We want to start making a single-row tapered roller bearing for car drive axles, size 32008 to ISO 355. Axle builders fit them in opposed pairs, and repair shops buy the same part, so either ring has to work with another maker's mating half. That fixes the bore at 40 mm, the outside at 68 mm, the inner ring at 19 mm wide and the outer at 14.5. The outer raceway is at 14°10' to the axis and 56.9 mm across at the back face. Assembled width is 19.0 to 19.2 mm, and tolerances are ISO 492 normal class. Shaft and housing fillets go up to 1 mm. At the outer ring's back face the housing shoulder has a 60 mm bore and the shaft carries a 45 mm spacer. Only the space between those two is free, and only 2 mm deep.

I need at least 45 kN dynamic rating (ISO 281) and 60 kN static (ISO 76). It runs in gear oil with the usual additives, from -40 to 120 °C, for the life of the axle. Shafts bend, so expect about two minutes of tilt between the rings. The inner ring must reach the fitter as one unit with its rollers, and they mustn't fall off when he picks it up without the outer ring.

Plan on 500,000 a year. It's a mid-price part: buyers compare prices, but an early failure would cost us the customer. We have forging, cold heading, turning, milling, broaching, grinding, heat treatment and a press shop, and regular suppliers for bar, wire, strip, mouldings, castings and coatings.

# The design

**What the standard leaves me**

The bore, the outside, both widths and the outer raceway are given, so the cup (outer ring) is almost drawn already. What I can choose is everything between its raceway and the 40 mm bore: the rollers, the inner raceway, the ribs that guide and hold the rollers, and whatever keeps them apart.

Two load cases matter. The dynamic rating sets how much roller I need. The static rating sets the worst single contact: at 60 kN radial the most loaded roller carries about 5 × 60 / (22 × cos 14.17°) = 14 kN, with the 22 rollers I arrive at below.

For pure rolling, both raceways and every roller must point at one apex on the axis. The cup puts it 19 + 28.45 / tan 14.17° = 131.7 mm above the cone's (inner ring's) back face. Everything else is laid out from that point.

**How thick a roller**

I settle on a roller of 7.2 mm nominal diameter at the large end, 13.5 mm long, with its large end 131 mm from the apex. It tapers 1.57° a side and is 6.83 mm in the middle, on a pitch circle of 54.2 mm. The roller axes then lean 12.6° and the cone's raceway 11.0°.

A roller 1 mm thicker would allow 19 of them. The dynamic rating would rise by about 5 %, the static rating would fall by about 4 %, and the cone's thinnest wall would drop from 2.25 mm to about 1.35. A roller 1 mm thinner allows 25, but the dynamic rating falls to about 47 kN, with little slack, and we would make 1.5 million more rollers a year.

With 22 rollers and 11.9 mm of useful contact on the cone:

- Dynamic: 1.1 × 86.5 × (11.9 cos 14.17°)^(7/9) × 22^(3/4) × 6.83^(29/27) = about 51 kN.
- Static: 44 × (1 − 0.122) × 22 × 11.9 × 6.83 × cos 14.17° = about 67 kN.

The length is used up too. The large rib takes about 3.2 mm of the cone's 19 mm, the roller about 13.2, a gap about 0.5 and the small rib 2.

**Keeping the rollers apart, and on**

Without a cage, 24 rollers would fit and add about 7 % to the dynamic rating. But neighbours would rub with their surfaces running against each other, and with the cup off nothing would hold them. The fitter needs one unit, so there is a cage.

A moulded nylon cage could snap over the rollers and save a closing step. Nylon slowly turns brittle in hot gear oil with additives, and this one would see 120 °C for the life of an axle. Pressed steel doesn't mind, so the cage is DC01 sheet, 1.2 mm thick.

The gap between neighbouring rollers is only 0.88 mm. A bar there, with 0.15 mm of play each side, would be under 0.6 mm thick. So the bars lie outside the roller centres, on a cone of 13.8° that shares the apex. Each window is 6.6 mm wide where the roller is 7.2, and both narrow together. The roller stands out through its window but can't fall through. A 25° guide face on the inside of each bar gives it 0.15 mm of play. At its narrow end a bar is 2.2 mm wide outside but only 1.1 inside, and a 23rd roller would take another 0.3 mm off it.

The small rib does the holding. It is 46.7 mm across, which is 0.77 mm a side over the circle inside the seated rollers. While centred, the cage lets a roller move out only about 0.4 mm, which should keep the set on the cone.

**The rib that carries load**

The two raceways aren't parallel, so they squeeze each roller toward its large end with 2 × sin 1.57° = 5.5 % of its load. That is nearly 0.8 kN at the static limit, and the contact slides. A flat roller end would touch the rib with its edge. I grind the end to a 110 mm sphere, 84 % of the distance to the apex, against a straight conical rib face at 11.65°. They meet 1.8 mm off the roller's axis, in the middle of a band about 1.2 mm wide, and the gap converges round the contact so that oil is drawn in.

In that corner sits a round undercut, 1.5 mm wide and slanted 40°. It lets both grinding wheels run out, clears the roller's edge and holds oil for the rib. A 1 mm groove does the same run-out job at the small rib.

**Tilt**

A straight roller under a tilted shaft loads the edge of the raceway. Mine is straight in the middle and drops 0.025 mm at its theoretical ends, which makes about 9 microns where it leaves the cone's raceway at the large end. Two minutes of tilt, all taken at one contact, lifts that edge by 6 mm × 0.00058 = 3.5 microns.

**Making half a million**

Cone, cup and rollers are 100Cr6. The sections are thin enough to harden right through, so a carburising steel would only add furnace time. Tempering at about 170 °C keeps the sizes steady at 120.

Both rings are forged near shape, turned in two chuckings, hardened, then ground where they fit or roll. Our lathe tools don't reach under the cone's leaning rib, so a 1.5 mm ball mill cuts the undercut while the ring is soft. The cup has no ribs, so its raceway's slope serves as forging draft. It is only 2 mm thick just behind its front chamfers and has to be held in soft jaws.

Eleven million rollers a year means cold heading from wire. The shape has no undercuts and has 0.6 mm edge radii that the die can fill. The sides are then ground centreless, and the large ends ground to the sphere.

The cage is blanked, drawn as a cone and pierced. Its windows are cut after drawing, with 0.5 mm corners, and end just short of the flange's bend. The guide faces are coined. Nothing is bought in but steel and oil.

Any cup must work with any cone, so I don't match pairs. The cone's raceway is ground 0.015 to 0.035 mm over its drawn diameter and the cup's as much under. On average each adds 0.0125 / tan 14.17° = 0.05 mm to the width, which aims the assembly at 19.10.

**Getting the cone in**

The small rib has to pass the rollers once. The cage is drawn with its bars bowed outward 0.45 mm. It lies small end down, a roller goes into each window from inside, and the cone is pushed in from the large end. Bow and play together give about 0.8 mm at best, against the 0.77 mm rib with its 0.3 mm lead chamfer. That it passes isn't shown: the bow fades toward the bars' ends, where the rib has its tightest pass, so its shape and tolerance must be worked out there. A conical die then presses the bars straight. The cup goes on last for gauging and stays separable.

**Check against the brief**

- *Fits and widths:* met. Bore 0 to -0.012 mm, outside 0 to -0.016, each ring's width 0 to -0.08. The seat bands are tight and need gauging at the grinder. Running accuracy is still open: the model has no run-out limits yet, and ISO 492's must be added.
- *Assembled width 19.0 to 19.2:* met. The raceway bands give 19.06 to 19.14, and the 0.06 left each side allows the size-sorted rollers about 0.06 × sin 14.17° = 0.015 mm on diameter.
- *Interchange:* met; the cup's angle and diameter are the standard's.
- *Fillets to 1 mm:* met, with 1.5 mm back radii on both rings.
- *Free space:* met. The cage stands 1 mm past the cone's face plus about 0.2 of play. It clears the 45 mm spacer by 2.2 mm and the 60 mm shoulder by about 2.5 when centred, and its play takes at most 0.4 of that.
- *Ratings 45 and 60 kN:* 51 and 67 by calculation. The formulas assume a honed finish and this route only grinds, so life is to be tested. To work it out I also need the axle's loads and speeds from the buyer.
- *Two minutes of tilt:* to be tested, once the edge pressure under load has been calculated.
- *-40 to 120 °C in gear oil:* met by the materials; the rib's oil film is to be tested.
- *One unit in the hand:* to be tested. With the cage centred, it's 0.77 mm of rib against 0.4 of movement. But held with its axis level, the cage sags by its own play, and the lowest rollers can then drop about 0.7 mm, which leaves the rib little hold on them. The play in the windows has to come down before release, and the bars' bow for assembly has to grow to match.
- *Volume and price:* not costed. The milled undercut is slow. So are the cage windows: our shaped punches cut six, and the other 16 are pierced round and broached to shape. A form tool and an indexing punch are the first savings to look at.

design.py (build123d, millimetres) builds the pieces and their assembly, and ends with product, the parts list, where each made piece names the folder of its shop programs. Its other words: bodies: what moves as one, the first standing still; joints: a tree, each at 0 in the pose drawn; after: joints that move first; loose: taken away before the rest moves; couples: gears, screws, belts and cables; order: each copy with the way it comes from, and how far; show: about six seconds of the product at work; set: formed after fitting; part_of: the larger machine; yearly: how many are made in a year; spec: the ratings, loads, sizes and flows of such a product; turn: leaves its place by turning; aside: pushed off its place meanwhile; tolerances: datums, sizes and fits that matter, by piece.

FILE: design.py
from math import asin, atan, cos, degrees, radians, sin, tan

from build123d import *

BORE, OUTSIDE, WIDTH = 40, 68, 19  # ISO 355 seats for the shaft and the housing, to ISO 492 normal class
CUP_WIDTH, CUP_BORE, CUP_ANGLE = 14.5, 56.9, 14 + 10 / 60  # ISO 355: C, E and the contact angle
SEAT = WIDTH - CUP_WIDTH  # height of the cup's front face when it lies on the rollers
BACK_RADIUS, CHAMFER = 1.5, 0.4
BORE_BAND, OUTSIDE_BAND, WIDTH_BAND = (-0.012, 0), (-0.016, 0), (-0.08, 0)  # within ISO 492 normal class: the seats and each ring's width
CONE_RACE_BAND, CUP_RACE_BAND = (0.015, 0.035), (-0.035, -0.015)  # on the raceways' diameters, for ISO 492's assembled width of 19 to 19.2

ROLLERS, ROLLER_D, ROLLER_LENGTH, ROLLER_EDGE = 22, 7.2, 13.5, 0.6  # by sum, 51 kN dynamic (ISO 281) and 67 kN static (ISO 76)
CROWN = 0.025  # a roller's side is straight in the middle and drops this much at each end, to unload the raceways' edges
PITCH = 360 / ROLLERS
APEX = WIDTH + CUP_BORE / 2 / tan(radians(CUP_ANGLE))  # both raceways and all rollers point at this height
REACH = 131  # from the apex to the rollers' large ends
END_RADIUS, TOUCH = 110, 1.8  # the large end's sphere, 84 % of the reach for an oil wedge, meets the rib so far off its middle
TAPER = degrees(atan(ROLLER_D / 2 / REACH))
ROLLER_ANGLE, CONE_ANGLE = CUP_ANGLE - TAPER, CUP_ANGLE - 2 * TAPER
RIB_ANGLE = ROLLER_ANGLE - degrees(asin(TOUCH / END_RADIUS))

SMALL_RIB, RIB_EDGE = 46.7, 0.3  # the rib keeps the caged rollers on the cone; its edge leads them over
LARGE_RIB = 55.5
GROOVE, GROOVE_FLOOR, GROOVE_HEIGHT = 1, 44.5, 16.5  # grinding relief under the small rib
UNDERCUT, UNDERCUT_CENTRE, UNDERCUT_SLANT = 1.5, (25.4, 3.6), 40  # at the large rib: run-out for both wheels and oil groove

CAGE_ANGLE, CAGE_RIM, CAGE_TOP, CAGE_BORE = 13.8, 1.4, 20, 49.4
SHEET, CAGE_BEND = 1.2, 1.2  # the cage's thickness and inner bend radius
WINDOW, WINDOW_CORNER = 6.6, 0.5
WINDOW_FOOT, WINDOW_HEAD = 4, 17.8  # heights of a window's ends, which leave the roller 0.2 of play each
BEVEL, BAR_PLAY = 25, 0.15  # the guide face inside each bar, and the roller's play to it

FIRST_ROLLER, LEAN, CUP_OFFSET = -13.5, 21, 31.2
CUP_HEIGHT = (OUTSIDE / 2 - CHAMFER) * sin(radians(LEAN))


def ray(z, angle):
    """The point (radius, height) of a line that leaves the apex at that angle."""
    return (APEX - z) * tan(radians(angle)), z


def large_rib(r):
    """The point of the large rib's face at that radius: a straight cone that touches the rollers' end spheres."""
    centre = Vector(0, APEX) + Vector(0, END_RADIUS - REACH).rotate(Axis.Z, ROLLER_ANGLE)
    return r, centre.Y - END_RADIUS / cos(radians(RIB_ANGLE)) + (r - centre.X) * tan(radians(RIB_ANGLE))


def corners(sketch, *points):
    return [sketch.vertices().sort_by_distance(point)[0] for point in points]


def roller_place(turn):
    """The middle of a roller's large end: z toward the apex, x outward."""
    return Rot(0, 0, turn) * Location((0, 0, APEX), (0, -ROLLER_ANGLE, 0)) * Pos(0, 0, -REACH)


def make_cone():
    back, front = (BORE / 2, 0), (BORE / 2, WIDTH)
    large = [(LARGE_RIB / 2, 0), large_rib(LARGE_RIB / 2), large_rib(UNDERCUT_CENTRE[0])]
    raceway = [ray(UNDERCUT_CENTRE[1], CONE_ANGLE), ray(GROOVE_HEIGHT, CONE_ANGLE)]
    small = [(SMALL_RIB / 2, GROOVE_HEIGHT), (SMALL_RIB / 2, WIDTH)]
    with BuildPart() as cone:
        with BuildSketch(Plane.XZ) as section:
            Polygon(back, *large, *raceway, *small, front, align=None)
            fillet(corners(section, back), BACK_RADIUS)
            chamfer(corners(section, front, *large[:2]), CHAMFER)
            chamfer(corners(section, small[1]), RIB_EDGE)
            with Locations((GROOVE_FLOOR / 2, GROOVE_HEIGHT)):
                SlotOverall(3 * GROOVE, GROOVE, align=(Align.MIN, Align.CENTER), mode=Mode.SUBTRACT)
            with Locations(Location(UNDERCUT_CENTRE, -UNDERCUT_SLANT) * Pos(0, UNDERCUT / 2)):
                SlotCenterToCenter(UNDERCUT, UNDERCUT, rotation=90, mode=Mode.SUBTRACT)
        revolve(axis=Axis.Z)
    return cone.part


def make_cup():
    front = [(ray(SEAT, CUP_ANGLE)[0], 0), (OUTSIDE / 2, 0)]
    back = [(OUTSIDE / 2, CUP_WIDTH), (CUP_BORE / 2, CUP_WIDTH)]
    with BuildPart() as cup:
        with BuildSketch(Plane.XZ) as section:
            Polygon(*front, *back, align=None)
            fillet(corners(section, back[0]), BACK_RADIUS)
            chamfer(corners(section, *front, back[1]), CHAMFER)
        revolve(axis=Axis.Z)
    return cup.part


def roller_radius(along):
    """So far from the large end: the cone through the apex, less the crown."""
    return (REACH - along) * tan(radians(TAPER)) - CROWN * (2 * along / ROLLER_LENGTH - 1) ** 6


def make_roller():
    with BuildPart() as roller:
        with BuildSketch(Plane.XZ) as section:
            with BuildLine():
                end = CenterArc((0, END_RADIUS), END_RADIUS, -90, degrees(asin(roller_radius(0) / END_RADIUS)))
                side = Spline(end @ 1, *[(roller_radius(ROLLER_LENGTH * k / 12), ROLLER_LENGTH * k / 12) for k in range(1, 13)])
                Polyline(side @ 1, (0, ROLLER_LENGTH), end @ 0)
            make_face()
            fillet(section.vertices().sort_by(Axis.X)[-2:], ROLLER_EDGE)
        revolve(axis=Axis.Z)
    return roller.part


def cage_wall(z, inset=0):
    """The point of the cage's wall at that height, so far under its outside."""
    return ray(z, CAGE_ANGLE)[0] - inset / cos(radians(CAGE_ANGLE)), z


def make_cage():
    under, lean = CAGE_TOP - SHEET, radians(ROLLER_ANGLE)
    knee, inner_knee = cage_wall(CAGE_TOP), cage_wall(under, SHEET)
    foot, mouth = ray(WINDOW_FOOT, ROLLER_ANGLE)[0], (ROLLER_D + 2 * BAR_PLAY) / cos(radians(BEVEL))
    throat = (mouth - WINDOW) / 2 / tan(radians(BEVEL)) / cos(lean)
    with BuildPart() as pocket:  # from the roller's axis outward: the bevelled guide faces, then the window
        for out, width in ((0, mouth), (throat, WINDOW), (ROLLER_D, WINDOW)):
            with BuildSketch(Plane((foot + out, 0, WINDOW_FOOT), x_dir=(0, 1, 0), z_dir=(cos(lean), 0, sin(lean)))) as window:
                Trapezoid(width, (WINDOW_HEAD - WINDOW_FOOT) / cos(lean), 90 - TAPER, align=(Align.CENTER, Align.MIN))
                fillet(window.vertices(), WINDOW_CORNER)
        loft(ruled=True)
    with BuildPart() as cage:
        with BuildSketch(Plane.XZ) as section:
            Polygon(cage_wall(CAGE_RIM), knee, (CAGE_BORE / 2, CAGE_TOP), (CAGE_BORE / 2, under), inner_knee, cage_wall(CAGE_RIM, SHEET), align=None)
            fillet(corners(section, knee), CAGE_BEND + SHEET)
            fillet(corners(section, inner_knee), CAGE_BEND)
        revolve(axis=Axis.Z)
        with PolarLocations(0, ROLLERS):
            add(pocket.part, mode=Mode.SUBTRACT)
    return cage.part


places = [roller_place(FIRST_ROLLER + k * PITCH) for k in range(ROLLERS)]

if __name__ == "__main__":
    roller = make_roller()
    assembly = Compound(children=[
        Location() * make_cone(),  # Cone-1
        Rot(0, 0, FIRST_ROLLER) * make_cage(),  # Cage-1
        *[place * roller for place in places],  # Roller
        Location((CUP_OFFSET, 0, CUP_HEIGHT), (0, LEAN, 0)) * make_cup(),  # Cup-1
    ])

STEEL, CAGE_STEEL = "bearing steel 100Cr6", "steel DC01"
SPIN = sin(radians(CONE_ANGLE)) / sin(radians(TAPER))  # turns of a roller in its window, in one round of the cage on the cone
LIFT, OVER_RIB = 20, 0.79  # the cup's lift; how far the rollers give way in the open cage as the small rib passes
rollers = [(f"roller {k}", f"Roller-{k}", Plane(place)) for k, place in enumerate(places, 1)]
lever = 1 / tan(radians(LEAN / 2))
pivot = [(CUP_OFFSET + (CUP_HEIGHT - SEAT) * lever) / 2, 0, (CUP_HEIGHT + SEAT - CUP_OFFSET * lever) / 2]
rolling = {"drive": "roller 1", "friction": True, "planet": True}
shaft_seat, housing_seat = [BORE / 2, 0, WIDTH / 2], [OUTSIDE / 2, 0, CUP_WIDTH / 2]

product = {
    "name": "Tapered roller bearing 32008",
    "yearly": 500000,
    "part_of": "drive axle",
    "pieces": {
        "Cone": {"folder": "cone", "material": STEEL, "finish": "ground steel"},
        "Cage": {"folder": "cage", "material": CAGE_STEEL, "finish": "tumbled steel", "set": True},
        "Roller": {"folder": "roller", "material": STEEL, "finish": "ground steel"},
        "Cup": {"folder": "cup", "material": STEEL, "finish": "ground steel"},
    },
    "tolerances": {  # each ring is gauged from its back face and its seat
        "Cone": {"datums": [[SMALL_RIB / 2, 0, 0], shaft_seat], "features": [{"at": shaft_seat, "size": BORE_BAND}]},
        "Cup": {"datums": [[OUTSIDE / 2 - 2 * BACK_RADIUS, 0, CUP_WIDTH], housing_seat], "features": [{"at": housing_seat, "size": OUTSIDE_BAND}]},
    },
    "bodies": {"cone": ["Cone-1"], "cage": ["Cage-1"], "cup": ["Cup-1"], **{name: [copy] for name, copy, _ in rollers}},
    "joints": [
        {"name": "cup", "type": "turn-slide", "on": "cage", "moves": "cup", "at": pivot, "axis": [0, 0, 1], "about": [0, 1, 0],
         "range": {"slide": [0, LIFT], "turn": [-LEAN, 0]}, "after": {"cup.slide": LIFT}, "loose": True},
        # The cage touches no ring and the rollers have no pins: each floats in its play, about these axes
        {"name": "cage", "type": "hinge", "on": "cone", "moves": "cage", "at": [0, 0, 0], "axis": [0, 0, 1]},
        *[{"name": name, "type": "hinge", "on": "cage", "moves": name, "at": plane.origin, "axis": plane.z_dir} for name, _, plane in rollers],
    ],
    "couples": [
        {"follows": "cage", "ratio": 1 / SPIN, "between": ["Roller-1", "Cone-1"], **rolling},
        *[{"follows": name, "ratio": 1, "between": [copy, "Cone-1"], **rolling} for name, copy, _ in rollers[1:]],
    ],
    "order": [
        {"put": ["Cage-1"]},
        *[{"put": [copy], "from": -plane.x_dir, "travel": 10} for _, copy, plane in rollers],
        {"put": ["Cone-1"], "from": [0, 0, -1], "travel": 25, "aside": {copy: plane.y_dir.cross(Vector(0, 0, OVER_RIB)) for _, copy, plane in rollers}},
        {"put": ["Cup-1"], "from": [0, 0, 1], "travel": 30},
    ],
    "show": [
        {"move": {"cup.slide": LIFT}, "seconds": 0.7},
        {"move": {"cup.turn": -LEAN}, "seconds": 1},
        {"move": {"cup.slide": 0, "roller 1": 160 * SPIN}, "seconds": 2, "steady": True},
        {"move": {"roller 1": 360 * SPIN}, "seconds": 2.5, "steady": True},
    ],
    "spec": {"grams": 280},
}
